Hello,

We sell service equipment to hotels from a catalogue, and we want to add a delivery robot. It takes room service from the kitchen to the guest's door, rides the lifts by radio, steers round people by itself and goes back to its dock. We expect to sell 2,000 a year. To reach our list price, material and labour should stay under €3,000 each, with tooling spread over three years.

It carries 10 kg in a closed, locked compartment that takes a box of 240 x 200 x 220 mm. Seated guests must reach in too, so the opening should start 500 to 700 mm above the floor. The door must not press a hand with more than 15 N.

Lift cabins are small: no more than 550 mm across, 1,100 mm high and 55 kg, please, and it must turn on the spot. It drives at 1 m/s over carpet, up 7 degree ramps, and over 10 mm sills and 30 mm gaps. A shift is 8 hours at 65 W on average.

It must use our present dock, which charges 25.9 V batteries at 4.6 A. The dock's two contacts are 85 and 107 mm above the floor on the centre line, with a homing light at 59 mm.

From full speed it must stop within 0.5 m, also down a ramp, and stay there without power. Staff must still be able to push a dead robot away. Touching someone's ankle must stop it. A push of 40 N at 900 mm must not knock it over. The emergency stop should follow ISO 13850 and IEC 60204-1, yet hotels want a plain outside without visible switches.

Drinks will be spilt in it. A hotel technician should be able to change the battery with hand tools, with the robot standing.

Kind regards

# The design

**What the corridor asks**

I aim for 46 kg, so 56 kg loaded. A 7 degree ramp then pulls back with 56 x 9.81 x sin 7° = 67 N. Carpet, taken as 4.5 % of the weight, adds 25 N, so the drive needs 92 N. Stopping from 1 m/s in 0.5 m means 1 m/s², which down the ramp takes 56 + 67 = 123 N at the tyres. A shift uses 65 x 8 = 520 Wh.

**A round base that turns in its own width**

Two driven wheels stand on the middle line, with two castors ahead and two behind. With the axle 150 mm behind the middle of a 550 mm body, a turn would sweep an 850 mm circle. Here it sweeps 500 mm.

Each wheel is a bought 165 mm hub motor with encoder and brake. Its 5 N m gives 5 / 0.0825 = 61 N, or 121 N for the pair, against 92 N. A geared motor more than 35 mm thick and 70 mm long, lying inward in line with the wheel, would run into the base plate 17.5 mm above the axle, and add a gearbox to buy and mount.

**Keeping the wheels on the floor**

With rigid wheels, the castors would lift the axle about 10 mm at the foot of a 7 degree ramp, and the drive would spin. So each wheel carrier hangs on four 60 mm links that swing 14 degrees, which gives 60 x sin 14° = 14.5 mm each way. Two springs of 1.95 N/mm, shortened by 22 mm, press with 43 N each. With the wheel unit's own weight that makes about 124 N per wheel.

Soft springs let the body roll. A bent strip of 2 mm spring steel ties the two lower inner links together: it twists only when the two wheels rise unequally. A damper on each carrier checks the nodding.

A 75 mm castor wheel meets a 10 mm sill at 43 degrees. A 60 mm roller, set 6 mm off the floor ahead of it, meets the sill at 30 degrees and lifts the castor part of the way first.

**A door that stays inside the skin**

A hinged door would swing nearly 300 mm into the corridor. A dropping door needs its own height again below the sill, where the switches are. So the door is a curved shell of tinted polycarbonate that turns 96 degrees about the robot's axis, between bin and cover.

A 30 rpm worm motor drives it through a 20 to 80 tooth belt: 7.5 rpm, so it opens in about 2 s. Drag is taken as 2 N at the 197 mm radius, or 0.4 N m. The current limit holds the motor to 0.3 N m, so the drive gives 1.1 N m after the belt's loss. A slip clutch set to 0.35 N m lets go at 0.35 x 4 / 0.197 = 7 N. The door runs on two 6901 bearings at its foot, and an arm steadies its top. A spring-extended bolt locks it.

**Stopping it, and moving it when dead**

The two 4 N m brakes hold 97 N, enough to stand on the ramp (67 N) but short of the 123 N for the stop. So the stop switch closes the brakes and also makes the motors brake, before a relay cuts their power. The tyres, pressed with 248 N, then need a grip of 0.5.

A bare red button spoils the plain outside. I put the mushroom behind a crescent-shaped panel in the rear cover, 412 mm up. The panel moves 1 mm, then works the 4 mm switch. A collar on the switch spreads the panel's hooks, and two springs throw it out. That bares the reset, the power button and a pull knob, which lifts both brakes by cable.

The skirt is the bumper. It floats on four rubber mounts and trips a microswitch after about 1.8 mm of its 3 mm travel.

**Sheet frame, moulded skin**

A cast aluminium chassis would need a costly tool and would take weight from the lowest place. The cost aim and the stability both favour an 8 mm steel base plate, laser cut and tapped, of about 8 kg. Above it stand 3 mm steel decks on turned pillars and sawn 20 mm aluminium profile, with a 3 mm aluminium top frame. Brackets are cut and bent.

Carriers and pivot seats keep one section along their length, so they are sawn from extruded 6061. The links, 16,000 a year, are stamped; all eight are alike.

The covers are 3 mm ABS. Thermoforming has cheaper tools, but every lug and ledge would be glued on. Moulding forms nearly all of them in one shot, and asks for draft, and for slides at openings across the pull. The front and rear covers and the panels beside the door are screwed to two side rails, under strips held by magnets.

**Power, leads and spills**

The bought battery has seven groups of eight 3.35 Ah cells, and holds 25.9 x 26.8 = 694 Wh. The navigation computer, lidar, depth camera, touch panel and wheel driver are also bought; two boards are made for power and control. Motor leads run in clips under the base plate. One trunk climbs the side that the door never enters, through grommets. The openings for leads in base plate and deck have rubber edging.

The bin's lip at the door overhangs its shelf. What still runs past falls into a gutter, and a silicone tube takes it out under the base.

**Building and servicing it**

The wheel units are built on the bench and slid into the base plate from the sides. Castors, pillars, driver and power board follow, then the deck with lidar, computer and control board. The skirt comes up from below on four screws. Door drive, shelf, bin and top frame stack on the posts, then door, rails, head and covers.

For the battery, the technician lifts off the side strips, takes four screws out of the rear cover and two out of the strap, pulls the plug and lifts the pack out.

**Check against the brief**

- Size: met, 500 mm across (limit 550) and 970 mm high (limit 1,100); it turns on the spot.
- Mass: met by estimate, 46 kg against 55 kg.
- Compartment: met. The opening is 270 mm wide at its narrowest and 255 mm high, and starts at 585 mm; a bolt locks the door. Inside, where it is 240 mm wide, it is 257 mm deep. The 10 kg load is to be tested.
- Door force: to be tested. At rest the clutch lets go at 7 N at the skin and 0.35 x 4 / 0.13 = 11 N at the innermost place a hand can reach, on top. Set to 0.45 N m, it would press there with 14 N, and its scatter and the push of the moving door could use up the last 1 N. The clutch can't hold back the door's own mass, so the controller closes the door at 5 rpm, in about 3 s; the test must show whether that is slow enough.
- Speed and ramp: met by the motors, 180 rpm is 1.55 m/s, and 121 N beats 92 N. Whether the tyres grip with 92 / 248 = 0.37 is to be tested.
- Lifts and people: to be tested, with the bought computer's radio and software.
- Gaps: a castor sinks 3 mm into 30 mm; to be tested.
- Sills: to be tested. At full speed the wheels may hop, so the sills are marked on its map, and it slows down to 0.3 m/s before each; the buyer must still be asked whether that will do. Reversing over a sill on smooth stone is marginal: if the tyres slip there, they need a softer tread.
- Shift: met when new, 694 Wh against 520 Wh. To last until worn to 80 %, the battery must start with 520 / 0.8 = 650 Wh. The charge diode's drop and the protection board's cut-off may use up the 7 % between: a test must show at what wear the pack has to be changed. With 2.6 Ah cells it would hold 539 Wh, only 4 % more than the shift takes, and fall short as it ages. The larger cells cost more.
- Dock: met in its places, with strips at 85 and 107 mm and the receiver at 59 mm. The homing and the heat of the charge diodes at 4.6 A are to be tested.
- Stopping: to be tested; it hangs on the tyres' grip. Braking at 1 m/s² takes all 0.5 m, and each 0.1 s of delay adds 0.1 m, so the quick stop must be set harder, and needs more grip than 0.5. Holding on the ramp is met, 97 N against 67 N.
- Pushing it away when dead: to be tested. The knob lifts both brakes, but I still have to find a hub motor whose brake has a hand release.
- Ankle contact: missed square on the side, to be tested elsewhere. At front and rear a switch trips after 1.8 mm, but the robot still needs its stopping distance. A touch square on the side moves the skirt less than 1 mm toward the switches, and is not felt. Each side needs its own switch. Its seat beside the wheel, where the base plate is cut away, and its leads into the loop of the other switches have to be worked out; the model that follows doesn't have it yet. Where the lidar sees people near, the robot slows down to 0.3 m/s, from which it brakes to a stand in 0.3² / (2 x 1) = 0.045 m. Whether the blow then does no harm is to be tested. Whatever this list still asks for holds up the release.
- Push of 40 N: to be tested. By estimate two castors lift at just under 30 N, and it falls only at about 50 N. More castor load would steady it but cost wheel grip. If the test finds less than 40 N, wheels and castors must stand 20 mm further out, on a 540 mm base; that adds 46 x 9.81 x 0.02 / 0.9 = 10 N, and some mass.
- Emergency stop: missed. The actuator is hidden, and sits below the 600 mm of IEC 60204-1. This is the price of the plain outside. It is too high: a second red mushroom on yellow must stand in open view on the head, wired in series. Its place among the cap's fittings, and its leads through the trunk into the stop circuit, have to be worked out; the model doesn't have it yet. It ends the outside without visible switches, to which the buyer has yet to agree.
- Spills: to be tested. The suspension bushes have no seals, and the drain ends beside two of them: if they get wet, the tube must reach lower.
- Battery change: met with hex keys: lifted 125 mm to clear the collar, the pack stays 11 mm below the switch panel.
- Cost: not costed. Untooled sheet parts, shared parts and complete bought wheel units serve it. Before release, quotes must be set against the €3,000, with the tooling spread over 6,000 robots.

design.py (build123d, millimetres) builds the pieces and their assembly, and ends with product, the parts list, where each made piece names the folder of its shop programs. Its other words: bodies: what moves as one, the first standing still; joins: how the copies of a body hold; joints: a tree, each at 0 in the pose drawn; stops: copies that meet at the end of a range; loops: pins that close a linkage; couples: gears, screws, belts and cables; followers: pushed along until they touch; rolls: how it runs on the floor; springs: their two ends; cables: drawn only; order: each copy with the way it comes from, and how far; show: about six seconds of the product at work; along: threaded on before the wire is fixed; limbs: a latch, tab or flap that bends as part of its piece; carries: the load of its use; yearly: how many are made in a year; spec: the ratings, loads, sizes and flows of such a product; drives: what moves each axis; tools: tool points with their payload; harnesses: wires and cables with their ends, holds and runs, cut to length. Part 1 of 5:

FILE: design.py
"""Hotel delivery robot: a round two-wheel base under a bin with a revolving door. The sensor side faces -y, the door +y."""

import math
from functools import cache

from build123d import *


# Skin
WALL = 3
DRAFT = 1
SHUT_OFF = 3  # lean of an edge along which the halves of a mould shut on each other
ROOT_R = WALL / 2  # in the inside corners between moulded walls
SEAT_HALF = 4  # a moulded lug is without draft only this far from its screw
SEAM = 0.5  # gap between two covers
FAR = 300  # beyond the widest cover
SKIN = [(243, 218), (217.5, 400), (211.5, 570), (208, 890)]  # radius, height: two arcs flare out of a slim cone
SHELL_FOOT = 221
SHOULDER_Z = 857  # at the side seams
FRONT_EDGE = [(-216, 724), (-206, 730), (-195, 742), (-180, 769), (-165, 808), (-147, 846), (-125, 868), (-95, 877), (-60, 872)]  # y, z of the U
REAR_EDGE = [(233, 311), (223, 333), (201, 385), (174, 452), (158, 515), (149, 585), (141, 700), (137, 784)]  # y, z of the door surround
REAR_CORNER = [(132, 810), (116, 827)]
SILL_Z = 585
FRONT_EDGE_R, REAR_EDGE_R = 1.2, 2.5
RETURN_EDGE_R = 0.4  # blunts the cheeks' edges beside the door
LAP = 6  # of the cheeks inside the rear shell
LAP_Y = (26, 132)
HEAD_R = 204  # fascia, bib and foot of the cap

# Skirt, light ring, collar
SKIRT_OUT = [(241, 18), (246.5, 40), (248.5, 70), (249.5, 135)]  # control points of the profile: radius, height
SKIRT_IN = [(238, 18), (243, 40), (244, 70), (245.2, 135)]
SKIRT_TOP, SKIRT_RIM, SKIRT_EDGE_R = 192, (246.3, 248.4), 1
SKIRT_Z = SKIRT_OUT[0][1]
SKIRT_TAB_ANGLES, SKIRT_SCREW_R, SKIRT_TAB_W = (33, 147, 213, 327), 222, 50
SKIRT_MOUNT, SKIRT_GIVE = (15, 15, 10, 4), 3  # the skirt is the bumper: diameter, height, stud and tapped hole of its rubber mounts, and its way to the stops
CONTACT_L, CONTACT_W, CONTACT_T, CONTACT_PITCH = 34, 11, 3, 20
CONTACT_ZS, CONTACT_SEAT_Y = (85, 107), 247.2
CONTACT_SLEEVE = (5, 3.2, 7)  # strip, sleeve, washer and nut are clamped metal to metal
CONTACT_HOLE = CONTACT_SLEEVE[0] + 0.2
DOCK_EYE_Z, DOCK_EYE_D, PINHOLE_Z, PINHOLE_D = 59, 6, 150, 4
HOLDER_Y, HOLDER_W, HOLDER_Z = CONTACT_SEAT_Y - CONTACT_SLEEVE[2], 44, (76, 122)
RING_Z, RING_R = (193.5, 218), (247, 243)
COLLAR_T, COLLAR_BORE, COLLAR_WALL_R, COLLAR_LIP = 2.5, 213, 226, (235.8, 237.4, 227)
COLLAR_SCREW_R, COLLAR_SCREW_ANGLES = 219, (15, 75, 135, 195, 245, 315)
COLLAR_GATES, COLLAR_GATE_ANGLE = 3, 30
STUB_POCKET, STUB_POCKET_Y = (18, 3.2, 0.6), 240.2  # in the collar, for the stub of the rear shell's gate
COLLAR_HOLE = 4.5  # M3 screws on washers: the play takes up the scatter of the moulding's shrinkage

# Lidar slot
SLOT_FLOOR, SLOT_ROOF, SLOT_FRONT_Y = 243, 291, -245
SLOT_END, SLOT_END_R = (-28, 264), 17
SLOT_BACK_Y, SLOT_BACK_R = 105, 255  # centre and radius of the back wall
GATE_W, GATE_Y, GATE_Z = 70, (-222, -140), (234, 285)

# Side strips and the screws that they hide
STRIP_W, STRIP_Z, STRIP_T, STRIP_PROUD = 38, (388, 734), 1.8, 0.5
PRY_NOTCH, PRY_DEPTH = (9.5, 2.7), 18  # for a fingernail, at the lower end
RAIL_X, RAIL_T, RAIL_W = 203, 3, 34  # outer face of the side rails
TAB_ZS, TAB_H, TAB_T, TAB_SCREW_Y = (425, 550, 620, 700), 18, 2.5, 9
MAGNET, MAGNET_ZS = (10, 3), (485, 660)  # hold the strips on the steel rails

# Crescent panel
CRESCENT_TOP = [(-73, 424), (-56, 438), (-28, 438), (0, 437), (28, 438), (56, 438), (73, 424)]
CRESCENT_LOW, CRESCENT_SEAM, CRESCENT_GAP = 386, 0.9, 1.5  # the seam is so much wider along the upper edge
CRESCENT_T, STOP_PAD, STOP_GAP = 2.5, (10, 3), 1  # the gap lets the hooks snap in without working the stop
HOOK_X, HOOK_W, HOOK_T, HOOK_SWING = 16.5, 6, (1.5, 1.4), 7  # inner face, width at the root, thickness at root and tip, degrees that it bends
HOOK_BARB, HOOK_SEAT, HOOK_CREST, HOOK_LEAD = 0.8, 0.15, 1.2, 4.2  # the barb bears so far inside and behind the mushroom's rim; lengths of its crest and lead-in
TETHER_X, TETHER_Z, TETHER_EYE, TETHER_HOLES = -25, 398, (6, 10, 1.6), (2, 3)  # the cord's holes in the eye and in the switch panel
TONGUE_W, TONGUE_T, TONGUE_L = 10, 1.3, 16.5
TONGUE_SHARES = (0.27, 0.73)  # of the way along the upper and the lower edge
LEDGE_RISE, TONGUE_PLAY = (0.6, 0.45), 0.27  # the ledges stand into the seam, in front and behind, and so keep the pressed panel in line with its opening
RETURN_SPRINGS, RETURN_PEG_L, RETURN_HOLE = [(-57, 423), (57, 423)], 28, 6.5
RETURN_D, RETURN_WIRE, RETURN_COILS, RETURN_FREE, RETURN_FITTED = 8.4, 0.5, 18, 40, 20  # 0.07 N/mm and 1.4 N each

# Head
HEAD_SEAM_Z, HEAD_SEAM_SLOPE = 845, 0.42
TOP_Z, TOP_SLOPE, TOP_R, TOP_SHIFT = 923, 0.27, 197, 7
CROWN, CROWN_R, CAP_EDGE_R = 11, 1800, 7
NOTCH_R, NOTCH_ANGLE, NOTCH_CORNER, NOTCH_FOOT, NOTCH_EDGE_R = 131.5, 45.5, 13, 750, 4
LIP_RUN_OUT = 15  # degrees up the door's shoulder
SCREEN_AT, SCREEN_TILT, SCREEN_VIEW = (0, -80, 959), 10, (172, 108)
FRAME_TOP, FRAME_FOOT, FRAME_H, FRAME_T, FRAME_W = (216, 134, 10), (246, 160, 22), 22, 2.5, 232
FRAME_BLEND, FRAME_BLEND_SINK, FRAME_LAND = 8, 0.7, 0.6  # the blend ends in an upright land, so that it has no feather edge
PANEL, PANEL_SEAT = (192, 120), 18  # touch panel, and its back below the frame's face
FRAME_BOSSES = [(x, y) for x in (-101, 101) for y in (-42, 42)]
CAP_WINDOW, CAP_WINDOW_Y = (214, 126, 6), -81.5
SPEAKER_AT, GRILLE, GRILLE_PITCH, GRILLE_D = (150, -48), (16, 32), 6, 2
DIMPLES, DIMPLE_D, DIMPLE_DEPTH = (24, 54), 1.4, 0.8  # the grille fades out in blind holes
MIC_Y, MIC_R, MIC_D = 50, 38, 2.2
CAP_STAY, CAP_STAY_L = (-178, 22), 55
LINER_FACES, LINER_FLANGE, LINER_GAP = (1, 3.8), (19, 2.5), 2  # behind the cap's notch; reach and thickness; under the door
CHEEK_CLIP_ANGLE, CHEEK_CLIP_W, CHEEK_CLIP_Z, CHEEK_CLIP_T = 34, 24, (788, 808), 2.2
CAP_RIB, CAP_RIB_DROP, CAP_RIB_ANGLES = (8, 1.6), 8, (220, 250, 290, 320)  # they reach down behind the fascia and back its upper edge
FASCIA_LOW = [(-210, 684), (-55, 850)]  # y, z of the edge behind the front shell
FASCIA_SCREWS = [(-78, -181, 722), (0, -196, 710), (78, -181, 722)]  # ends of the bosses
RECESS_ROOF = [(-204, 915), (-168, 883)]
RECESS_FLOOR = [(-175, 845), (-190, 815), (-204, 801), (-213, 795)]
RECESS_SIDES = [(-214, 94, 77), (-160, 62, 48)]  # y, half width above and below
RECESS_Z, RECESS_T = (785, 930), 2.5
RECESS_FLANGE_Z, RECESS_FLANGE_T = (798, 895), 2
WINDOW, WINDOW_Z, PANE = (104, 11), 897, (112, 22, 2)
SONAR_XS, SONAR_Z, SONAR_D, SONAR_L, SLEEVE_D = (-46, -19, 19, 46), 786, 14, 9, 16
SONAR_BOARD_Y, SONAR_BOSS_X, SLEEVE_BORE = -182, 63, 13.6
BOSS_D, PILOT_D = 6.5, 2.3  # for 2.9 mm tapping screws

# Door
DOOR_R, DOOR_FOOT, DOOR_SHOULDER_Z, DOOR_SHOULDER_R = 197, 497, 830, 48
DOOR_ROOF_ANGLE, DOOR_INNER_R, DOOR_HALF_ANGLE, DOOR_TRAVEL = 18, 118, 50, 96
DOOR_LUG_R, DOOR_LUG_ANGLES, DOOR_LUG_W = 181, (60, 120), 16
DOOR_EAR_Z, DOOR_EARS = 887.5, [(-24, 104), (24, 104)]

# Threads
CLEAR = {3: 3.4, 4: 4.5, 5: 5.5, 6: 6.6, 8: 9}
PITCH = {3: 0.5, 4: 0.7, 5: 0.8, 6: 1, 8: 1.25}
CLINCH_HOLE, CLINCH_BODY = {3: 4.2, 4: 5.4, 5: 6.4}, {3: 6.3, 4: 7.9, 5: 8.7}  # self-clinching nuts, where the sheet is thinner than the screw

# Frame
PLATE_T, BRACKET_T, POST = 3, 2, 20
BASE_Z, BASE_T, BASE_R, BASE_END = 100, 8, 234, 212
DECK_Z, DECK_R, DECK_WINDOW, DECK_WINDOW_Y = 189, 226, (134, 26, 10), 86
DOOR_DECK_Z, DOOR_DECK_R, DOOR_DECK_EAR, EAR_SCREW_Z = 464, 192, 24, 448
SHELF_Z, ROOF_Z, SHELF_R, ROOF_FRONT = 513, 843, 187, -163
BASE_TOP = BASE_Z + BASE_T
DECK_TOP, DOOR_DECK_TOP, SHELF_TOP, ROOF_TOP = (z + PLATE_T for z in (DECK_Z, DOOR_DECK_Z, SHELF_Z, ROOF_Z))
DECK_PILLAR_AT, DECK_PILLAR_D = (152, 140), 14
LOWER_POST_AT, UPPER_POST_AT, POST_THREAD = (95, 95), (160, 55), 16
SHELF_PILLAR_R, SHELF_PILLAR_D, STOP_ANGLE, STOP_D, STOP_L = 165, 12, 40, 20, 40
SHELF_PILLAR_ANGLES = (90 + STOP_ANGLE, 90 - DOOR_TRAVEL - STOP_ANGLE, 222)
RAIL_FOOT_X = 183
STUB_HOLE = 10  # in deck and shelf, under the gate stubs of collar and bin
TRUNK_AT, TRUNK_HOLE = (-167, -16), 28
LEAD_SLOT, LEAD_SLOT_Y = (59, 43, 14), -98
SKIRT_BRACKET_T, SKIRT_BRACKET = 5, (-16, 15, 24)  # web and tips from the screws, width; the lower tip stops the skirt
SKIRT_BRACKET_Z = SKIRT_Z + WALL + SKIRT_MOUNT[1]
DECK_LOBES, DECK_LOBE = 8, (40, 20, 4)  # they back the skirt's rim
TIE_SLOT, TIE_PITCH, BASE_TIE_PITCH = (7, 3), 8, 2 * BASE_T  # a cable tie passes through two slots, or through two holes of the base plate
BASE_TIE_Y, BASE_TIES = -40, {"FRONT": -64, "REAR": -48, "supply": -16, "bus": 16, "right": 48, "left": 64}
DECK_TIES = {"battery": (-46, 52, 90), "ring": (126, 124, 75), "computer": (92, 18, 100), "network": (124, -130, 48),
             "lidar 1": (128, 44, 0), "lidar 2": (168, -32, 90), "lidar 3": (168, -96, 70), "lidar 4": (122, -154, 45)}  # x, y and the wires' heading
DOOR_DECK_TIES = {"across": (14, 26, -45), "aft": (-5, 106, 0)}

# Bump switches and cliff sensors
BAR_R, BAR_HALF_ANGLE, BAR_YS, BAR_NOTCH = 241.3, 29, (198, 216), 104  # the bar's wings stop the skirt before the levers bottom
BAR_SCREW_AT, BAR_ADJUST = (24, 205), 1.5
BAR_TIE_XS, BAR_TIE_Y, BAR_TIE_NOTCH = (44, 104), 207, (12, 16, 2)  # the ties pass over the bar in notches of the base plate
BUMP_SWITCH, BUMP_HOLES, BUMP_LEVER = (27.8, 15.9, 10.3), [(-11.1, 5.15), (11.1, -5.15)], [(-11.5, 7.9), (-11.5, 8.8), (14.3, 11.9)]  # V3 size
BUMP_R, BUMP_ANGLE = 231.3, 72  # the lever's tip stands 0.3 off the skirt, and trips 1.5 further in
SKIRT_PLUG_Y, SKIRT_PLUG_Z, PLUG_TAB, PLUG_WINDOW = 170, 88, (26, 21), (10.9, 7.9)  # cut-out for a panel-mount Micro-Fit 2x3
CLIFF_SENSOR, CLIFF_FLANGE, CLIFF_SCREW_X, CLIFF_R, CLIFF_ANGLE = (14, 12, 9), (30, 2), 11, 226, 51

# Wheels and suspension
WHEEL_D, WHEEL_W, TRACK, AXLE_D, AXLE_FLAT, AXLE_L = 165, 45, 390, 16, 7, 80
AXLE_Z = WHEEL_D / 2
CARRIER_X, CARRIER_W, CLAMP_SCREW_AT = 137, 44, (11, 17)
AXLE_COLLAR_D, AXLE_SEAT = 21, TRACK / 2 - CARRIER_X - CARRIER_W / 2  # the axle's collar seats on carrier and cap, and so sets the track
CARRIER_FOOT, CARRIER_FRONT, CARRIER_GAP, CLAMP_H = -18.5, -36, 26, 15.5  # from the axle
LINK_L, LINK_W, LINK_T, LINK_SWING, LINK_Y = 60, 20, 6, 14, 38  # the links lie level, so that neither reversing nor braking unloads the wheel
SEAT_RISE, SEAT_FOOT, SEAT_BOLT_AT, LUG_R = 16, (28, 9), (13, 20), 12
FIT_D, SEAT_BOLT_L = 8, 25  # ISO 7379 shoulders in holes reamed to H7 locate and clock the pivot seats
PIVOT_Y, PIVOT_ZS = LINK_Y + LINK_L, (BASE_TOP + SEAT_RISE, BASE_Z - SEAT_RISE)
PIN_D, PIN_PLAY, PIN_HEAD, BUSH_D, BUSH_L, BUSH_FLANGE = 8, 0.04, (12, 2.5), 12, 12, (16, 2)
PIN_KNURL_D = PIN_D + 0.08
BUSH_PRESS, LINK_PLAY = 0.04, 0.3  # the bushes are sold oversize; the play outlasts the saw cut
LINK_X = CARRIER_W / 2 + BUSH_FLANGE[1] + LINK_PLAY
PIN_GRIP = 2 * (LINK_X + LINK_T)
PIN_L, PIN_GROOVE = PIN_GRIP + 3.3, (7, 1)  # groove for an E-clip DIN 6799 - 7
DROOP = RISE = LINK_L * math.sin(math.radians(LINK_SWING))
LINK_SHIFT = LINK_L * (1 - math.cos(math.radians(LINK_SWING)))
WHEEL_BAY, CARRIER_BAY = (169, 92), (102, -46)
SPRING_AT, SPRING_D, SPRING_WIRE, SPRING_COILS, SPRING_FREE, SPRING_FITTED = (14, -62), 26, 2.2, 9, 76, 54  # 2 N/mm and 43 N each
DROOP_WASHER, SPRING_BRACKET_T = (20, 8.4, 4), 4
SPRING_SLOT_W, SPRING_SLOT_Y = 12.5, SPRING_AT[1] - LINK_SHIFT / 2  # the slots stay 2 mm clear of the bolts, all along the links' arc
SPRING_Z = BASE_TOP + DROOP_WASHER[2] + DROOP + SPRING_BRACKET_T
BRACKET_SCREW_AT = (11, 8)  # x and z from the axle
BEAM_W, BEAM_T, BEAM_BEND_R, BEAM_LEG, BEAM_SCREW_Y = 24, 2, 10, 49, 11  # twist beam: its web stands on edge along the lower pivots' axis
BEAM_WAIST, BEAM_WAIST_L, BEAM_WAIST_R = 10, 130, 20  # the stretch that twists
BEAM_WINDOW, BEAM_CORNER_R = (26, 26, 13), 1.5  # through each bend, round the pivot pin's head
BEAM_X, LINK_MID_Y = CARRIER_X - PIN_GRIP / 2, LINK_Y + LINK_L / 2
DAMPER_D, DAMPER_ROD_D, DAMPER_L, DAMPER_TUBE_L, DAMPER_STROKE, DAMPER_PIN_L = 14, 5, 120, 88, 36, 16
DAMPER_X, DAMPER_Z, DAMPER_HOLE, DAMPER_LUG = 124.5, 118, 24, (48, 10, 6.2)  # lugs: width, rim round their holes, pin hole
DAMPER_SCREW_X = CARRIER_X + CLAMP_SCREW_AT[0]
CASTOR_AT, CASTOR_HOLES, CASTOR_D, CASTOR_TRAIL = (75, 163), (30, 25), 75, 20  # they swivel 3.5 mm inside the skirt
CLIMBER_D, CLIMBER_LEAD, CLIMBER_LIFT = 60, 22, 6  # raised rollers ahead of each castor's wheel take the upper half of a sill

# Hand release of the brakes
RELEASE_TUBE, RELEASE_ARM, RELEASE_T, RELEASE_STROKE = (10, 8), 19, 2, 15
RELEASE_SWING = math.degrees(RELEASE_STROKE / RELEASE_ARM)
ANCHOR_Z, ANCHOR_H = -AXLE_L - 0.4 - RELEASE_T, 30  # the cable's anchor plate is also the axle's inner collar
LEVER_Z = ANCHOR_Z - 0.6 - RELEASE_T / 2
BOWDEN_D, BOWDEN_HOLE, KNOB_DEPTH, KNOB_STEM = 5, 11, 46, 14 + RELEASE_STROKE

# Door drive
BELT_PITCH, BELT_TEETH, BELT_W, BELT_Z, BELT_SPAN, PULLEY_TEETH = 3, 100, 9, 482, 68.96, (80, 20)  # HTD 3M
BEARING = (12, 24, 6)  # 6901
HUB_Z, HUB_D, HUB_FLANGE, HUB_SCREW_R = 474, 32, (54, 8), 21.5
CARRIAGE_Z, CARRIAGE_R = DOOR_FOOT + WALL, 188
HUB_L = CARRIAGE_Z + PLATE_T - HUB_Z
CARRIAGE_HALF_ANGLE = STOP_ANGLE - math.degrees(math.asin(STOP_D / 2 / SHELF_PILLAR_R))
SWITCH_RADII, SWITCH_LEAD = (125, 100), 1  # the carriage's edge trips each switch so many degrees before its stop
SWITCH_ANGLES = (90 + CARRIAGE_HALF_ANGLE - SWITCH_LEAD, 90 - DOOR_TRAVEL - CARRIAGE_HALF_ANGLE + SWITCH_LEAD)
REST_R, REST_ANGLES, REST_GAP = 150, (60, 120), 0.8  # two adjustable screws catch the shut door's carriage when someone leans on the door
BOLT_R, BOLT_D, BOLT_STROKE, BOLT_PLAY = 160, 6, 6, 0.8  # the bolt stands before the shut carriage's edge
BOLT_ANGLE = 90 - CARRIAGE_HALF_ANGLE - math.degrees(math.asin((BOLT_D / 2 + BOLT_PLAY) / BOLT_R))
SOLENOID, SOLENOID_THREAD, SOLENOID_CORE = (20, 38), (12, 12), (10, -24, -4)  # diameters, with lengths or ends
CLUTCH_SLEEVE_D = 10
BELT_GATE = 4  # with the spacer under the spindle taken out, the belt passes here
GEARBOX_HOLES = [(x, y) for x in (-25, 8) for y in (-9, 9)]
PIVOT_D, PIVOT_L, ARM_BORE = 12, 36, 7

# Bin
BIN_W, BIN_FRONT, BIN_R, BIN_CORNER, BIN_FLOOR = 286, -126, 184, 30, 520  # outside, at the floor
BIN_MOUTH_Y, BIN_SCREW_AT, BIN_PROP_D, BIN_PROP_Y, BIN_SPRUE_Y = 114, (105, 80), 6, 12, 28
BIN_LIP = SILL_Z - 2
BIN_MOUTH_TOP_Y = BIN_MOUTH_Y - (ROOF_TOP - BIN_LIP) * math.tan(math.radians(SHUT_OFF))
APRON_R, APRON_HALF_ANGLE, APRON_DROP = 192.5, 49, 5  # its drip edge overhangs shelf and carriage
BIN_SEAL = (9, 4.2, 1)
LAMP_Y, LAMP = -95, (120, 18, 6)

# Gutter under the sill
GUTTER_R, GUTTER_HALF_ANGLE, GUTTER_H, GUTTER_T = (178, 199), 55, 22, 2
GUTTER_SCREW_R, GUTTER_SCREW_ANGLES = 175.5, (66, 114)
DRAIN_R, DRAIN_ANGLE, DRAIN_TUBE, DRAIN_SPIGOT_L, DRAIN_END_Z = 192, 38, (11, 8), 15, 90
DRIP_STRIP, DRIP_STRIP_HALF_ANGLE = (6, 5), 36

# Electrics
BATTERY, BATTERY_Y, BATTERY_CORNER = (200, 70, 140), 148, 6  # it stands through the deck, and lifts out once the rear shell and its strap are off
BATTERY_WINDOW = (BATTERY[0] + 4, BATTERY[1] + 4, BATTERY_CORNER + 2)
BATTERY_STOP, BATTERY_STOP_SCREW_AT = (28, 86, 4), (7.5, 22)  # about the middle of the battery's end
STRAP_W, STRAP_LEG_X, STRAP_SCREW_X, BATTERY_PAD, PAD_SQUEEZE = 24, 108, 119, (180, 20, 5), 1.5  # the pad is drawn at its free thickness
STRAP_Z = BASE_TOP + BATTERY[2] + BATTERY_PAD[2] - PAD_SQUEEZE
DRIVER, DRIVER_Y, DRIVER_SCREW_AT = (146, 80, 30), -168, (80, 28)
COMPUTER, COMPUTER_AT, COMPUTER_SCREW_AT = (130, 104, 46), (15, -78), (45, 59)
FAN, FAN_SCREW = (60, 15), 25
AERIALS = [(52, y) for y in (-38, 0, 38)]
BOARD_T, STANDOFF_L = 1.6, 10
POWER_BOARD, POWER_BOARD_Y = (190, 96), 55
POWER_HOLES = [(x, y) for x in (-90, 0, 90) for y in (-43, 43)]
CONTROL_BOARD, CONTROL_BOARD_Y = (110, 76), 30
CONTROL_HOLES = [(x, y) for x in (-50, 50) for y in (-33, 33)]
LIDAR_Y, LIDAR, LIDAR_HOOD, LIDAR_SCREW, LIDAR_SPACER = -187, (62, 47), (52, 34), 22, 6
LIDAR_FEET, SPACER_SQUEEZE = [(-42, -14), (-42, 14), (42, 0)], 1  # the rubber spacers are drawn at their free length
CAMERA, CAMERA_GAP, CAMERA_SCREW_X = (90, 25, 25), 3.5, 22.5
CAMERA_LEG_Y, CAMERA_LEG_W, CAMERA_FEET = -148, 64, [(-65, -137), (65, -137)]
SCREEN_LEG_Y, SCREEN_LEG_X, SCREEN_LEG_SCREW_Z = CAMERA_LEG_Y + BRACKET_T, (50, 80), 862  # screwed from the front to the camera bracket
MUSHROOM_D, MUSHROOM_H, MUSHROOM_RIM, STOP_STROKE = 30, 27, 15, 4  # top and rear of the head, from the switch's seat
STOP_COLLAR_D, STOP_COLLAR_T = 40, 1.5
SPREADER_R, SPREADER_H = MUSHROOM_D / 2 + 0.6, MUSHROOM_RIM - STOP_STROKE - 1  # the collar's wall ends just behind the latched mushroom
STOP_SEAT_Y = HEAD_R - CRESCENT_T - STOP_PAD[1] - STOP_GAP - MUSHROOM_H
SWITCH_PANEL_Y, SWITCH_PANEL_SCREWS = STOP_SEAT_Y - STOP_COLLAR_T, [(-30, 151), (30, 151)]
SWITCH_PANEL_W = 134
STOP_BUTTON_Z, BUTTONS, BUTTON_D = 412, [(-38, 417), (38, 417)], 16
BUTTON_HOLE = BUTTON_D + 0.3  # 16 mm panel holes, IEC 60947-5-1
DOCK_EYE_Y, DOCK_EYE_L, NUT_M3, RING_TAG_T, END_SWITCH_L = 247, 12, 2.4, 0.8, 50
REAR_SENSOR_Y, REAR_SENSOR = 248.5, (10, 14, 3.2)  # diameter, length and nose

# Sockets of bought units: plug, mouth, way out, row, in the unit's own frame
PLUGS = {"XT60": (15.7, 8.2, 8), "XT30": (10.4, 5.4, 6), "MR30": (13.4, 5.6, 6), "RJ45": (11.9, 6.9, 13), "USB-A": (12.4, 5, 12), "USB-C": (8.6, 2.8, 6.5), "JST VH 2": (8.2, 8.8, 7),
         "JST XH 2": (7.6, 6, 5), "JST XH 3": (10, 6, 5), "JST XH 4": (12.6, 6, 5), "JST XH 7": (20, 6, 5), "JST PH 2": (6, 4.8, 4.5), "JST PH 4": (10, 4.8, 4.5)}
X, Y, Z, MINUS_X, MINUS_Y, MINUS_Z = (1, 0, 0), (0, 1, 0), (0, 0, 1), (-1, 0, 0), (0, -1, 0), (0, 0, -1)
BATTERY_SOCKET = ("XT60", (-54, -24, BATTERY[2]), Z, MINUS_X)
DRIVER_SOCKETS = {
    "left phases": ("MR30", (58, 18, DRIVER[2]), Z, X), "left encoder": ("JST XH 7", (56, -12, DRIVER[2]), Z, X),
    "right phases": ("MR30", (-58, 18, DRIVER[2]), Z, X), "right encoder": ("JST XH 7", (-56, -12, DRIVER[2]), Z, X),
    "power": ("XT30", (-16, 5, DRIVER[2]), Z, X), "bus": ("JST XH 4", (12, 5, DRIVER[2]), Z, X)}
COMPUTER_SOCKETS = {
    "lidar": ("RJ45", (COMPUTER[0] / 2, 8, 20), X, Y), "camera": ("USB-A", (-COMPUTER[0] / 2, 16, 20), MINUS_X, Y),
    "panel": ("RJ45", (-COMPUTER[0] / 2, 38, 20), MINUS_X, Y), "power": ("JST VH 2", (COMPUTER[0] / 2, 26, 20), X, Y),
    "serial": ("JST XH 3", (COMPUTER[0] / 2, 42, 20), X, Y)}
PANEL_SOCKETS = {
    "network": ("RJ45", (-55, -15, -PANEL_SEAT), MINUS_Z, X), "power": ("JST XH 2", (-60, 10, -PANEL_SEAT), MINUS_Z, Y),
    "left speaker": ("JST PH 2", (66, 38, -PANEL_SEAT), MINUS_Z, Y), "right speaker": ("JST PH 2", (-66, 38, -PANEL_SEAT), MINUS_Z, Y),
    "microphones": ("JST PH 4", (-20, 25, -PANEL_SEAT), MINUS_Z, X)}
CAMERA_SOCKET = ("USB-C", (-CAMERA[0] / 2, 0, CAMERA[2] / 2), MINUS_X, Y)
SONAR_SOCKET = ("JST PH 4", (-32, 0, -BOARD_T - 6), MINUS_Z, X)

# Headers of the made boards: plug, place, turn, nets from pin 1 on
BATTERY_VOLTS, BOARD_CORNER = 25.9, 3
LINK_NETS = ("+12V GND GND CANH CANL STOP REAR_NEAR COIL- BRAKE- BATTERY_SENSE DRIVE_SENSE DOCK_SENSE CHARGE_SENSE "
             "FRONT_BUMP REAR_BUMP LEFT_CLIFF RIGHT_CLIFF FRONT_EYE REAR_EYE RING")
POWER_HEADERS = {
    "J1": ("XT60", (-40, -35), 180, "GND +24V"),
    "J2": ("XT30", (-16, -35), 0, "GND VDRIVE"),
    "J3": ("JST XH 4", (16, -34), 0, "CANH CANL GND STOP"),
    "J4": ("Micro-Fit 2x3", (-78, -33), 0, "FRONT+ GND - +5V_AUX GND FRONT_EYE"),
    "J5": ("Micro-Fit 2x3", (-60, -33), 0, "REAR+ GND REAR_NEAR +5V_AUX GND REAR_EYE"),
    "J6": ("JST XH 20", (-18, 31), 0, LINK_NETS),
    "J7": ("JST XH 8", (24, 31), 0, "ON GND VSW ARMED STOP GND ARMED COIL_FEED"),
    "J8": ("JST VH 2", (52, 31), 0, "+12V_PC GND"),
    "J9": ("JST XH 3", (74, 31), 0, "+5V RING GND"),
    "J10": ("JST PH 2", (50, -35), 0, "BRAKE GND"),
    "J11": ("JST PH 2", (36, -35), 0, "BRAKE GND"),
    "J12": ("JST PH 4", (-78, 40), 0, "FRONT_BUMP FRONT_LOOP FRONT_LOOP GND"),
    "J13": ("JST PH 10", (-59, 40), 0, "REAR_BUMP REAR_LOOP REAR_LOOP GND +5V_AUX GND LEFT_CLIFF +5V_AUX GND RIGHT_CLIFF")}
CONTROL_HEADERS = {
    "J1": ("JST XH 20", (-18, 29), 0, LINK_NETS),
    "J2": ("JST XH 8", (-47, 4), 270, "+12V GND +12V_LAMP LAMP- +5V GND SONAR_TX SONAR_RX"),
    "J3": ("JST PH 10", (-18, -26), 0, "DOOR_A DOOR_B +12V_DOOR GND SHUT +12V_DOOR GND OPEN +12V_DOOR BOLT-"),
    "J4": ("JST XH 3", (34, -26), 0, "HOST_TX HOST_RX GND"),
    "J5": ("JST XH 2", (48, 6), 90, "+12V GND"),
    "J6": ("JST PH 2", (15, -26), 0, "+12V_FAN FAN-")}


# Helpers

UP = (Align.CENTER, Align.CENTER, Align.MIN)
DOWN = (Align.CENTER, Align.CENTER, Align.MAX)
SCREEN = Plane(SCREEN_AT, x_dir=(1, 0, 0), z_dir=(0, math.sin(math.radians(SCREEN_TILT)), math.cos(math.radians(SCREEN_TILT))))
TOP = Plane((0, 0, TOP_Z), x_dir=(1, 0, 0), z_dir=(0, TOP_SLOPE, 1))


def polar(radius, angle):
    return radius * math.cos(math.radians(angle)), radius * math.sin(math.radians(angle))


def corners(x, y, about=(0, 0)):
    return [(about[0] + i * x, about[1] + j * y) for i in (-1, 1) for j in (-1, 1)]


def block(x=(-FAR, FAR), y=(-FAR, FAR), z=(-FAR, 4 * FAR)):
    """A box between the given limits."""
    limits = [sorted(v) for v in (x, y, z)]
    return Solid.make_box(*(b - a for a, b in limits), Plane([a for a, _ in limits]))


def peg(start, way, length, diameter, draft=0):
    """A cylinder from start along way; with draft it widens as it goes."""
    at = Plane(start, z_dir=way)
    if draft:
        return Solid.make_cone(diameter / 2, diameter / 2 + length * math.tan(math.radians(draft)), length, at)
    return Solid.make_cylinder(diameter / 2, length, at)


def turned(points):
    """A solid of revolution about z through corners (radius, z)."""
    with BuildPart() as body:
        with BuildSketch(Plane.XZ):
            Polygon(*points, align=None)
        revolve(axis=Axis.Z)
    return body.part


def across(points, reach=FAR):
    """A prism along x through corners (y, z)."""
    with BuildPart() as body:
        with BuildSketch(Plane.YZ):
            Polygon(*points, align=None)
        extrude(amount=reach, both=True)
    return body.part


def facing_rear(y, x=0, z=0):
    """A sketch plane at y whose own axes are x and z; a negative extrusion runs toward the door."""
    return Plane((x, y, z), x_dir=(1, 0, 0), z_dir=(0, -1, 0))


# Bodies from which the covers are cut; inset is the depth under the outer surface


@cache
def skin(inset=0):
    rows = [(r - inset, z) for r, z in SKIN]
    with BuildPart() as body:
        with BuildSketch(Plane.XZ):
            with BuildLine():
                curve = Line(rows[-1], rows[-2])
                for end in rows[-3::-1]:
                    curve = TangentArc(curve @ 1, end, tangent=curve % 1)
                Polyline(rows[-1], (0, rows[-1][1]), (0, rows[0][1]), rows[0])
            make_face()
        revolve(axis=Axis.Z)
    return body.part


def drum(radius, z=(0, 4 * FAR)):
    return Solid.make_cylinder(radius, z[1] - z[0], Plane.XY.offset(z[0]))


@cache
def front_outline():
    """The front shell seen from the side."""
    with BuildPart() as body:
        with BuildSketch(Plane.YZ):
            with BuildLine():
                Spline(*FRONT_EDGE)
                Polyline(FRONT_EDGE[-1], (-SEAM / 2, SHOULDER_Z), (-SEAM / 2, SHELL_FOOT), (-FAR, SHELL_FOOT), (-FAR, FRONT_EDGE[0][1]), FRONT_EDGE[0])
            make_face()
        extrude(amount=FAR, both=True)
    return body.part


@cache
def rear_outline(inset=0):
    """Rear shell and cheeks seen from the side. The inset outline leaves the return beside the door, and is open above it."""
    edge = [(y - inset, z) for y, z in REAR_EDGE]
    foot, seam = SHELL_FOOT - 4 * inset, SEAM / 2 - 4 * inset
    with BuildPart() as body:
        with BuildSketch(Plane.YZ):
            with BuildLine():
                side = Spline(*edge)
                if inset:
                    Polyline(edge[-1], (FAR, edge[-1][1]), (FAR, TOP_Z), (seam, TOP_Z), (seam, foot))
                else:
                    Spline(edge[-1], *REAR_CORNER, tangents=(side % 1, (-1, TOP_SLOPE)))
                    Polyline(REAR_CORNER[-1], (seam, SHOULDER_Z), (seam, foot))
                Polyline((seam, foot), (FAR, foot), (FAR, edge[0][1]), edge[0])
            make_face()
        extrude(amount=FAR, both=True)
    return body.part


def rounded_jacket(outline, above, radius):
    """The skin within a side outline, with its free edge rounded above a height."""
    with BuildPart() as body:
        add(skin())
        add(outline, mode=Mode.INTERSECT)
        fillet([e for e in body.edges(Select.NEW) if e.center().Z > above and abs(e.center().Y) > SEAM], radius)
    return body.part


@cache
def lidar_slot(inset=0):
    y, z = SLOT_END
    r = SLOT_END_R + inset
    with BuildPart() as body:
        with BuildSketch(Plane.YZ):
            with BuildLine():
                Polyline((y, z + r), (SLOT_FRONT_Y, SLOT_ROOF + inset), (SLOT_FRONT_Y, SLOT_FLOOR - inset), (y, z - r))
                ThreePointArc((y, z - r), (y + r, z), (y, z + r))
            make_face()
        extrude(amount=FAR, both=True)
        with Locations((0, SLOT_BACK_Y, z)):
            Cylinder(SLOT_BACK_R - inset, FAR, mode=Mode.SUBTRACT)
        fillet(body.edges(Select.NEW), ROOT_R + inset)
    return body.part


def strip_window(side, inset=0, taper=0, start=RAIL_X + TAB_T):
    with BuildPart() as body:
        with BuildSketch(Plane((side * start, 0, sum(STRIP_Z) / 2), x_dir=(0, 0, 1), z_dir=(side, 0, 0))):
            SlotOverall(STRIP_Z[1] - STRIP_Z[0] - 2 * inset, STRIP_W - 2 * inset)
        extrude(amount=FAR - start, taper=taper)
    return body.part


def pry_notch():
    with BuildPart() as body:
        with BuildSketch(Plane((RAIL_X + PRY_DEPTH, 0, STRIP_Z[0]), x_dir=Y, z_dir=MINUS_X)):
            RectangleRounded(PRY_NOTCH[0], 2 * PRY_NOTCH[1], 1)
        extrude(amount=PRY_DEPTH, taper=-SHUT_OFF)
    return body.part


def seam_tabs(sides, way, heights):
    """Tabs that run from a shell's wall to the side rail; way is the shell's side of the seam."""
    reach = 4 * TAB_H
    grow = reach * math.tan(math.radians(DRAFT))
    plan = [(RAIL_X + 0.4, SEAM / 2), (RAIL_X + TAB_T, SEAM / 2), (RAIL_X + TAB_T, STRIP_W / 2), (RAIL_X + TAB_T + grow / 2, reach),
            (RAIL_X - grow / 2, reach), (RAIL_X, TAB_SCREW_Y + SEAT_HALF), (RAIL_X, TAB_SCREW_Y - SEAT_HALF)]
    with BuildPart() as tabs:
        with BuildSketch():
            for side in sides:
                Polygon(*[(side * x, way * y) for x, y in plan[:: side * way]], align=None)
        extrude(amount=SHOULDER_Z)
        with BuildSketch(Plane.YZ):
            with Locations(*[(0, z) for z in heights]):
                Polygon((0, -TAB_H / 2), (way * reach, -TAB_H / 2 - grow), (way * reach, TAB_H / 2 + grow), (0, TAB_H / 2), align=None)
                with Locations((way * TAB_SCREW_Y, 0)):
                    Circle(CLEAR[4] / 2, mode=Mode.SUBTRACT)
        extrude(amount=FAR, both=True, mode=Mode.INTERSECT)
        add(skin(WALL / 2), mode=Mode.INTERSECT)
    return tabs.part


def crescent(inset=0, drop=0):
    """The crescent's outline as a prism along y; drop lowers its upper edge."""
    top = [(x * (1 - (2 * inset + drop) / CRESCENT_TOP[-1][0]), z - inset - drop) for x, z in CRESCENT_TOP]
    with BuildPart() as body:
        with BuildSketch(facing_rear(HEAD_R / 2)):
            with BuildLine():
                Spline(*top)
                ThreePointArc(top[-1], (0, CRESCENT_LOW + inset), top[0])
            make_face()
        extrude(amount=-HEAD_R)
    return body.part


@cache
def tongue_planes():
    """Where the crescent panel's tongues stand, at its face; z points toward the ledge."""
    tip_x, tip_z = CRESCENT_TOP[-1]
    upper = Edge.make_spline([Vector(x, 0, z - CRESCENT_GAP) for x, z in CRESCENT_TOP])
    lower = Edge.make_three_point_arc((tip_x, 0, tip_z), (0, 0, CRESCENT_LOW), (-tip_x, 0, tip_z))
    spots = [(edge @ share, edge % share) for edge in (upper, lower) for share in TONGUE_SHARES]
    return [Plane((at.X, math.sqrt(HEAD_R**2 - at.X**2), at.Z), x_dir=along, z_dir=along.cross(Vector(Y))) for at, along in spots]


@cache
def crown(inset=0):
    centre = TOP.origin + TOP.z_dir * (CROWN - CROWN_R)
    return Solid.make_sphere(CROWN_R - inset, Plane(centre, x_dir=-TOP.z_dir, z_dir=TOP.y_dir), -90, 90)


def crown_z(x, y, inset=0):
    centre = TOP.origin + TOP.z_dir * (CROWN - CROWN_R)
    return centre.Z + math.sqrt((CROWN_R - inset) ** 2 - x**2 - (y - centre.Y) ** 2)


def under_crown(x, y, depth):
    """The plane that lies parallel to the cap's top, so deep under it."""
    centre, at = TOP.origin + TOP.z_dir * (CROWN - CROWN_R), Vector(x, y, crown_z(x, y, depth))
    normal = (at - centre).normalized()
    return Plane(at, x_dir=Vector(0, 1, 0).cross(normal), z_dir=normal)


@cache
def head(inset=0):
    with BuildPart() as body:
        for radius, y, z, slope in ((HEAD_R, 0, HEAD_SEAM_Z, HEAD_SEAM_SLOPE), (TOP_R, TOP_SHIFT, TOP_Z + CROWN + WALL, TOP_SLOPE)):
            with BuildSketch(Plane((0, y, z - slope * y), x_dir=(0, 1, -slope), z_dir=(0, slope, 1))):
                Ellipse((radius - inset) * math.hypot(1, slope), radius - inset)
        loft(ruled=True)
        add(crown(inset), mode=Mode.INTERSECT)
        fillet(body.faces().filter_by(GeomType.SPHERE)[0].edges(), CAP_EDGE_R - inset)
    return body.part


@cache
def door_body(inset=0):
    """All that the door's outer face encloses as it turns."""
    centre, r = Vector(DOOR_R - DOOR_SHOULDER_R, DOOR_SHOULDER_Z), DOOR_SHOULDER_R - inset
    start, middle, end = (centre + Vector(polar(r, a)) for a in (0, 40, 90 - DOOR_ROOF_ANGLE))
    top = end.Y + (end.X - DOOR_INNER_R / 2) * math.tan(math.radians(DOOR_ROOF_ANGLE))
    with BuildPart() as body:
        with BuildSketch(Plane.XZ):
            with BuildLine():
                ThreePointArc(start, middle, end)
                Polyline(end, (DOOR_INNER_R / 2, top), (0, top), (0, FAR), (start.X, FAR), start)
            make_face()
        revolve(axis=Axis.Z)
    return body.part


def door_sector(half_angle, radius, corner=0, grow=0, foot=0, draft=0):
    """An upright prism: the sector toward +y, outside the radius."""
    with BuildPart() as body:
        with BuildSketch(Plane.XY.offset(foot)) as plan:
            Polygon((0, 0), polar(2 * FAR, 90 - half_angle), polar(2 * FAR, 90 + half_angle), align=None)
            Circle(radius, mode=Mode.SUBTRACT)
            if corner:
                fillet(plan.vertices().sort_by(Axis.Y)[:2], corner)
            if grow:
                offset(amount=grow)
        extrude(amount=4 * FAR - foot, taper=-draft)
    return body.part


@cache
def recess(inset=0):
    (y0, z0), (y1, z1) = RECESS_ROOF
    slope = (z0 - z1) / (y1 - y0)
    deep = (y1 + inset, z1 + inset * (math.hypot(1, slope) - slope))
    floor = [(y + inset * math.cos(math.radians(a)), z - inset * math.sin(math.radians(a))) for (y, z), a in zip(RECESS_FLOOR, (17, 38, 52, 58))]
    with BuildPart() as body:
        for y, above, below in RECESS_SIDES:
            with BuildSketch(facing_rear(y)):
                above, below = above + 1.15 * inset, below + 1.15 * inset
                Polygon((-below, RECESS_Z[0]), (below, RECESS_Z[0]), (above, RECESS_Z[1]), (-above, RECESS_Z[1]), align=None)
        loft(ruled=True)
        with BuildSketch(Plane.YZ.offset(-FAR)):
            with BuildLine():
                Spline(deep, *floor)
                Polyline(floor[-1], (floor[-1][0], deep[1] + slope * (deep[0] - floor[-1][0])), deep)
            make_face()
        extrude(amount=2 * FAR, mode=Mode.INTERSECT)
        fillet([e for e in body.edges() if e.center().Y > -HEAD_R], ROOT_R + inset)
    return body.part


def window_plane():
    """The back of the recess's roof, behind the camera window; its z points into the head."""
    (y0, z0), (y1, z1) = RECESS_ROOF
    normal = Vector(0, z0 - z1, y1 - y0).normalized()
    z = WINDOW_Z - RECESS_T * normal.Z
    return Plane(Vector(0, y0 + (y1 - y0) * (z0 - z) / (z0 - z1), z) + normal * RECESS_T, x_dir=(1, 0, 0), z_dir=normal)

@cache
def skirt_body(share=0):
    """share: 0 gives the skirt's outer face, 1 its inner face."""
    rows = [(a + share * (b - a), z) for (a, z), (b, _) in zip(SKIRT_OUT, SKIRT_IN)]
    rim = SKIRT_RIM[1] + share * (SKIRT_RIM[0] - SKIRT_RIM[1])
    with BuildPart() as body:
        with BuildSketch(Plane.XZ):
            with BuildLine():
                Bezier(*rows)
                Polyline(rows[-1], (rim, SKIRT_TOP), (0, SKIRT_TOP), (0, SKIRT_Z), rows[0])
            make_face()
        revolve(axis=Axis.Z)
    return body.part


def sonar_y(x):
    return -math.sqrt(HEAD_R**2 - x**2)


# Covers


@cache
def make_skirt():
    with BuildPart() as tabs:
        with BuildSketch(Plane.XY.offset(SKIRT_Z)):
            for angle in SKIRT_TAB_ANGLES:
                with Locations(Rot(0, 0, angle) * Pos(SKIRT_SCREW_R, 0)):
                    with Locations((10, 0)):
                        RectangleRounded(40, SKIRT_TAB_W, 6)
                    Circle(CLEAR[4] / 2, mode=Mode.SUBTRACT)
            Circle(SKIRT_IN[0][0] + 2, mode=Mode.INTERSECT)
        extrude(amount=WALL)
    with BuildPart() as skirt:
        add(skirt_body())
        rims = skirt.edges().filter_by(GeomType.CIRCLE).sort_by(Axis.Z)
        fillet([rims[0], rims[-1]], SKIRT_EDGE_R)
        add(skirt_body(1), mode=Mode.SUBTRACT)
        add(tabs.part)
        for way in (-1, 1):
            for z in CONTACT_ZS:  # seats of the charging strips
                with BuildSketch(facing_rear(way * CONTACT_SEAT_Y, z=z)):
                    SlotOverall(CONTACT_L + SEAM, CONTACT_W + SEAM)
                extrude(amount=-way * WALL, mode=Mode.SUBTRACT)
                add([peg((x * CONTACT_PITCH / 2, way * FAR, z), (0, -way, 0), FAR / 4, CONTACT_HOLE) for x in (-1, 1)], mode=Mode.SUBTRACT)
            add(peg((0, way * FAR, DOCK_EYE_Z), (0, -way, 0), FAR / 4, DOCK_EYE_D + 0.2), mode=Mode.SUBTRACT)
        add(peg((0, 0, PINHOLE_Z), (0, 1, 0), FAR, PINHOLE_D), mode=Mode.SUBTRACT)
    return skirt.part


@cache
def make_contact_holder():
    """Insulating pad behind a pair of charging strips"""
    with BuildPart() as holder:
        with BuildSketch(facing_rear(HOLDER_Y, z=sum(HOLDER_Z) / 2)):
            RectangleRounded(HOLDER_W, HOLDER_Z[1] - HOLDER_Z[0], 4)
        extrude(amount=-3 * WALL, taper=DRAFT)
        add(skirt_body(1), mode=Mode.INTERSECT)
        add([peg((x * CONTACT_PITCH / 2, HOLDER_Y, z), (0, 1, 0), 3 * WALL, CONTACT_HOLE, DRAFT) for x in (-1, 1) for z in CONTACT_ZS], mode=Mode.SUBTRACT)
    return holder.part


@cache
def make_light_ring():
    (low, high), (wide, narrow) = RING_Z, RING_R
    return turned([(wide - WALL, low), (wide, low), (narrow, high), (narrow - WALL, high)])


def collar_wall(z):
    """Radius of the collar's outer face, which carries the LED strip."""
    return COLLAR_WALL_R + COLLAR_T + (z - DECK_TOP) * math.tan(math.radians(DRAFT))


@cache
def make_collar():
    web, (lip_in, lip_out, lip_top) = RING_Z[1], COLLAR_LIP
    with BuildPart() as collar:
        with BuildSketch(Plane.XZ) as section:
            Polygon(
                (COLLAR_BORE, DECK_TOP), (collar_wall(DECK_TOP), DECK_TOP), (collar_wall(web), web), (RING_R[1], web), (RING_R[1] - SEAM, SHELL_FOOT),
                (lip_out + 0.2, SHELL_FOOT), (lip_out, lip_top), (lip_in, lip_top), (lip_in - 0.2, SHELL_FOOT),
                (collar_wall(SHELL_FOOT) - COLLAR_T, SHELL_FOOT), (COLLAR_WALL_R, DECK_TOP + COLLAR_T), (COLLAR_BORE, DECK_TOP + COLLAR_T), align=None)
            inside, outside = [(COLLAR_WALL_R, DECK_TOP + COLLAR_T), (collar_wall(web), web)], [(collar_wall(DECK_TOP), DECK_TOP), (COLLAR_WALL_R, SHELL_FOOT)]
            for spots, radius in ((inside, ROOT_R), (outside, ROOT_R + COLLAR_T), ([(lip_in, SHELL_FOOT), (lip_out, SHELL_FOOT)], ROOT_R / 2)):
                fillet([section.vertices().sort_by_distance(at)[0] for at in spots], radius)
        revolve(axis=Axis.Z)
        with Locations(*[(*polar(COLLAR_SCREW_R, a), DECK_TOP + COLLAR_T) for a in COLLAR_SCREW_ANGLES]):
            Hole(COLLAR_HOLE / 2, COLLAR_T)
        with BuildSketch(Plane((0, STUB_POCKET_Y, SHELL_FOOT))):
            SlotOverall(*STUB_POCKET[:2])
        extrude(amount=-STUB_POCKET[2], mode=Mode.SUBTRACT)
    return collar.part


@cache
def make_front_shell():
    with BuildPart() as room:
        add(skin(WALL))
        add(lidar_slot(WALL), mode=Mode.SUBTRACT)
        fillet(room.edges(Select.NEW), ROOT_R)
        add([peg(at, (0, -1, 0), 20, BOSS_D, DRAFT) for at in FASCIA_SCREWS], mode=Mode.SUBTRACT)
    with BuildPart() as shell:
        add(rounded_jacket(front_outline(), SILL_Z, FRONT_EDGE_R))
        add(lidar_slot(), mode=Mode.SUBTRACT)
        add(room.part, mode=Mode.SUBTRACT)
        add(block((-GATE_W / 2, GATE_W / 2), GATE_Y, GATE_Z), mode=Mode.SUBTRACT)
        add([strip_window(side) for side in (-1, 1)], mode=Mode.SUBTRACT)
        add(seam_tabs((-1, 1), -1, TAB_ZS))
        add([peg(at, (0, -1, 0), 10, PILOT_D) for at in FASCIA_SCREWS], mode=Mode.SUBTRACT)
    return shell.part


@cache
def rear_jacket(inset=0):
    if not inset:
        return rounded_jacket(rear_outline(), REAR_EDGE[0][1], REAR_EDGE_R)
    with BuildPart() as body:
        add(skin(inset))
        add(rear_outline(inset), mode=Mode.INTERSECT)
        fillet([e for e in body.edges(Select.NEW) if e.center().Y > SEAM and e.center().Z < REAR_EDGE[-1][1] - WALL], ROOT_R)
    return body.part


@cache
def rear_body(inset=0):
    """The rear jacket with the bib that lies sunk in it."""
    with BuildPart() as body:
        add(rear_jacket(inset))
        add(drum(HEAD_R - inset, (FAR, SILL_Z + 2 * LAP)))
    return body.part


@cache
def make_rear_shell():
    with BuildPart() as ledges:  # the crescent panel's tongues slide on them
        with Locations(*tongue_planes()):
            add(across([(0, -LEDGE_RISE[0]), (-TONGUE_L, -LEDGE_RISE[1]), (-TONGUE_L, 2), (0, 2.9)], TONGUE_W / 2 + 2) & tongue_plan(4))
        add(drum(HEAD_R - WALL + SEAM), mode=Mode.INTERSECT)
    with BuildPart() as rebate:  # for the cheeks
        add(skin(WALL / 2 - 0.1))
        split(bisect_by=Plane.XY.offset(SILL_Z - LAP - SEAM))
        fillet(rebate.edges().sort_by(Axis.Z)[0], ROOT_R / 2)
        add(block(y=(-1, LAP_Y[1] + 2), z=(0, SILL_Z + 1)), mode=Mode.INTERSECT)
    with BuildPart() as shell:
        add(rear_body())
        add(block(y=(SEAM / 2, FAR), z=(0, SILL_Z)), mode=Mode.INTERSECT)
        bib = shell.faces().filter_by(GeomType.CYLINDER).sort_by(SortBy.AREA)[-1]
        fillet(bib.edges().sort_by(Axis.Z)[:-1], ROOT_R)
        add(rear_body(WALL), mode=Mode.SUBTRACT)
        add(rebate.part, mode=Mode.SUBTRACT)
        add([crescent(), strip_window(-1), strip_window(1)], mode=Mode.SUBTRACT)
        add(ledges.part)
        add(seam_tabs((-1, 1), 1, TAB_ZS[:2]))
    return shell.part


@cache
def make_left_cheek():
    with BuildPart() as below:  # all under the seam but the lap
        add(block(z=(0, SILL_Z + SEAM)))
        add(skin(WALL / 2 + 0.1), mode=Mode.SUBTRACT)
        fillet(below.edges().filter_by(GeomType.CIRCLE).sort_by(Axis.Z)[-1], ROOT_R / 2)
        add(block(z=(0, SILL_Z + SEAM)) - block(y=LAP_Y, z=(SILL_Z - LAP, SILL_Z + 1)))
    with BuildPart() as cheek:
        add(rear_jacket())
        add(block(x=(0, FAR), z=(SILL_Z - 2 * LAP, TOP_Z)), mode=Mode.INTERSECT)
        add(rear_jacket(WALL), mode=Mode.SUBTRACT)
        add(drum(HEAD_R - WALL), mode=Mode.SUBTRACT)
        add(below.part, mode=Mode.SUBTRACT)
        fillet(cheek.edges().filter_by(lambda e: e.length > STRIP_W).sort_by(Axis.X)[0], RETURN_EDGE_R)
        add(strip_window(1), mode=Mode.SUBTRACT)
        add(seam_tabs((1,), 1, TAB_ZS[2:]))
    return cheek.part


@cache
def make_right_cheek():
    with BuildPart() as cheek:
        mirror(make_left_cheek(), Plane.YZ)
    return cheek.part


@cache
def make_cheek_clip():
    """Bonded inside a cheek's free corner; it straddles the cap's rim"""
    (low, high), t = CHEEK_CLIP_Z, CHEEK_CLIP_T
    inner, outer, lean = HEAD_R - WALL - 0.4, HEAD_R + 0.1, (high - low) * math.tan(math.radians(0.6 * DRAFT))
    with BuildPart() as clip:
        with BuildSketch(Plane((HEAD_R, 0, low))):
            Rectangle(CHEEK_CLIP_W, CHEEK_CLIP_W)
        extrude(amount=high - low, taper=DRAFT)
        add(skin(WALL), mode=Mode.INTERSECT)
        add(turned([(0, low), (inner - t, low), (inner - t + lean, high), (0, high)]), mode=Mode.SUBTRACT)
        add(turned([(inner, low + t), (outer, low + t), (outer + lean, high), (inner - lean, high)]), mode=Mode.SUBTRACT)
    return clip.part


@cache
def make_side_strip():
    diameter, thickness = MAGNET
    with BuildPart() as cups:  # seats of the magnets, level with the rim
        for z in MAGNET_ZS:
            mouth = (RAIL_X + TAB_T, 0, z)
            add(peg(mouth, X, 12, diameter + 2.4, DRAFT))
            add([peg(mouth, X, thickness - TAB_T, diameter + 0.2), peg(mouth, X, 12, diameter - 1, -DRAFT)], mode=Mode.SUBTRACT)
        add(skin(STRIP_PROUD), mode=Mode.INTERSECT)
    with BuildPart() as hollow:
        add(strip_window(1, SEAM / 2 + STRIP_T, DRAFT, RAIL_X))
        add(skin(STRIP_T - STRIP_PROUD), mode=Mode.INTERSECT)
        fillet(hollow.edges(Select.NEW), STRIP_T / 2)
    with BuildPart() as strip:
        add(strip_window(1, SEAM / 2, DRAFT))
        add(skin(-STRIP_PROUD), mode=Mode.INTERSECT)
        add(hollow.part, mode=Mode.SUBTRACT)
        add(pry_notch(), mode=Mode.SUBTRACT)
        add(cups.part)
    return strip.part


def tongue_plan(grow=0):
    """A tongue's taper, in its own plane."""
    with BuildPart() as body:
        with BuildSketch(Plane((0, 0, 0), x_dir=MINUS_X, z_dir=Z)):
            Trapezoid(TONGUE_W + grow, 24, 90 - SHUT_OFF, align=(Align.CENTER, Align.MIN))
        extrude(amount=TONGUE_W, both=True)
    return body.part


def over_hook_flank(height):
    """The room above the leaning lower flank that hooks and eye share."""
    low, reach = STOP_BUTTON_Z - HOOK_W / 2, HEAD_R - STOP_SEAT_Y
    rise = reach * math.tan(math.radians(SHUT_OFF))
    return across([(STOP_SEAT_Y, low + rise), (HEAD_R, low), (HEAD_R, low + height), (STOP_SEAT_Y, low + height + rise)])


def stop_hooks():
    """Two arms whose barbs reach behind the mushroom's rim, and the eye for the tether."""
    rim, crest, (root, tip), (width, reach, thickness) = STOP_SEAT_Y + MUSHROOM_RIM - HOOK_SEAT, MUSHROOM_D / 2 - HOOK_BARB, HOOK_T, TETHER_EYE
    end, flank = rim - HOOK_CREST - HOOK_LEAD, Plane.XY.offset(STOP_BUTTON_Z - HOOK_W / 2)
    with BuildPart() as eye:
        with BuildSketch(flank):
            with Locations((TETHER_X, HEAD_R)):
                SlotOverall(2 * reach, width, rotation=90)
            with Locations((TETHER_X, HEAD_R - reach + width / 2)):
                Circle(TETHER_HOLES[0] / 2, mode=Mode.SUBTRACT)
        extrude(amount=HOOK_W)
        add(over_hook_flank(thickness), mode=Mode.INTERSECT)
    with BuildPart() as hooks:
        with BuildSketch(flank):
            Polygon((HOOK_X, HEAD_R), (HOOK_X, rim), (crest, rim), (crest, rim - HOOK_CREST), (HOOK_X, end), (HOOK_X + tip, end), (HOOK_X + root, HEAD_R), align=None)
        extrude(amount=HOOK_W, taper=0.6 * DRAFT)
        mirror(about=Plane.YZ)
        add(over_hook_flank(HOOK_W), mode=Mode.INTERSECT)
        add(eye.part)
    return hooks.part


def return_peg():
    """Two crossed ribs along -z. The spring seats at z = 0, and its end coil grips their root."""
    bore = RETURN_D - 2 * RETURN_WIRE
    rows = [(RETURN_D + 3, 10), (RETURN_D + 2, 0), (bore - 0.06, 0), (bore - 0.16, -3), (bore / 2, -RETURN_FITTED), (bore / 3, -RETURN_PEG_L)]
    with BuildPart() as rib:
        add(across([*[(w / 2, z) for w, z in rows], *[(-w / 2, z) for w, z in rows[::-1]]]))
        add(across([(0.5, -RETURN_PEG_L), (0.9, 10), (-0.9, 10), (-0.5, -RETURN_PEG_L)]), rotation=(0, 0, 90), mode=Mode.INTERSECT)
    with BuildPart() as ribs:
        with PolarLocations(0, 2, angular_range=180):
            add(rib.part)
    return ribs.part


@cache
def make_crescent_panel():
    """Push plate of the emergency stop: it slides on the shell's ledges, and only its two hooks on the released mushroom hold it flush.
    As the stop latches, the collar spreads the hooks, and the springs throw the panel out to hang by its tether.
    That bares the mushroom, the power button and the brakes' release knob; the panel won't stay on again until the stop is reset."""
    root, tip = (-rise - TONGUE_PLAY for rise in LEDGE_RISE)
    tongue = [(0, root), (2.5 - TONGUE_L, tip), (-TONGUE_L, tip - 0.3), (-TONGUE_L, tip - TONGUE_T), (0, root - TONGUE_T - 0.15)]
    lean = (STOP_BUTTON_Z - CRESCENT_LOW) * math.tan(math.radians(0.6 * DRAFT))  # the inner face has draft for the slide that forms the hooks
    with BuildPart() as back:
        with Locations(*tongue_planes()):
            add(across(tongue) & tongue_plan())
        with Locations(*[Plane((x, SWITCH_PANEL_Y + RETURN_FITTED, z), x_dir=X, z_dir=Y) for x, z in RETURN_SPRINGS]):
            add(return_peg())
        add(stop_hooks())
        add(drum(HEAD_R - 1), mode=Mode.INTERSECT)
    with BuildPart() as panel:
        add(drum(HEAD_R))
        add(peg((0, 0, CRESCENT_LOW), Z, FAR, 2 * (HEAD_R - CRESCENT_T - lean), 0.6 * DRAFT), mode=Mode.SUBTRACT)
        add(crescent(CRESCENT_SEAM, CRESCENT_GAP), mode=Mode.INTERSECT)
        add(back.part)
    return panel.part


@cache
def make_stop_collar():
    """Yellow ground of the mushroom, clamped under the switch's seat at z = 0; its wall spreads the crescent panel's hooks"""
    t, lean, bore, rim = STOP_COLLAR_T, SPREADER_H * math.tan(math.radians(DRAFT)), BUTTON_HOLE / 2, STOP_COLLAR_D / 2
    roots, edge = [(SPREADER_R + lean, 0), (SPREADER_R - t - lean, 0)], (SPREADER_R, SPREADER_H)
    with BuildPart() as collar:
        with BuildSketch(Plane.XZ) as section:
            Polygon((bore, -t), (rim, -t), (rim, 0), roots[0], edge, (SPREADER_R - t, SPREADER_H), roots[1], (bore, 0), align=None)
            for spots, radius in ((roots, t / 2), ([edge], 0.3)):
                fillet([section.vertices().sort_by_distance(at)[0] for at in spots], radius)
        revolve(axis=Axis.Z)
    return collar.part


@cache
def make_return_spring():
    """The room of its coils"""
    return tube(RETURN_D, RETURN_D - 2 * RETURN_WIRE, RETURN_FITTED)


@cache
def fascia_outline():
    (y0, z0), (y1, z1) = FASCIA_LOW
    return across([(y0, z0), (y1, z1), *[(y, HEAD_SEAM_Z - SEAM - HEAD_SEAM_SLOPE * y) for y in (y1, y0)]])
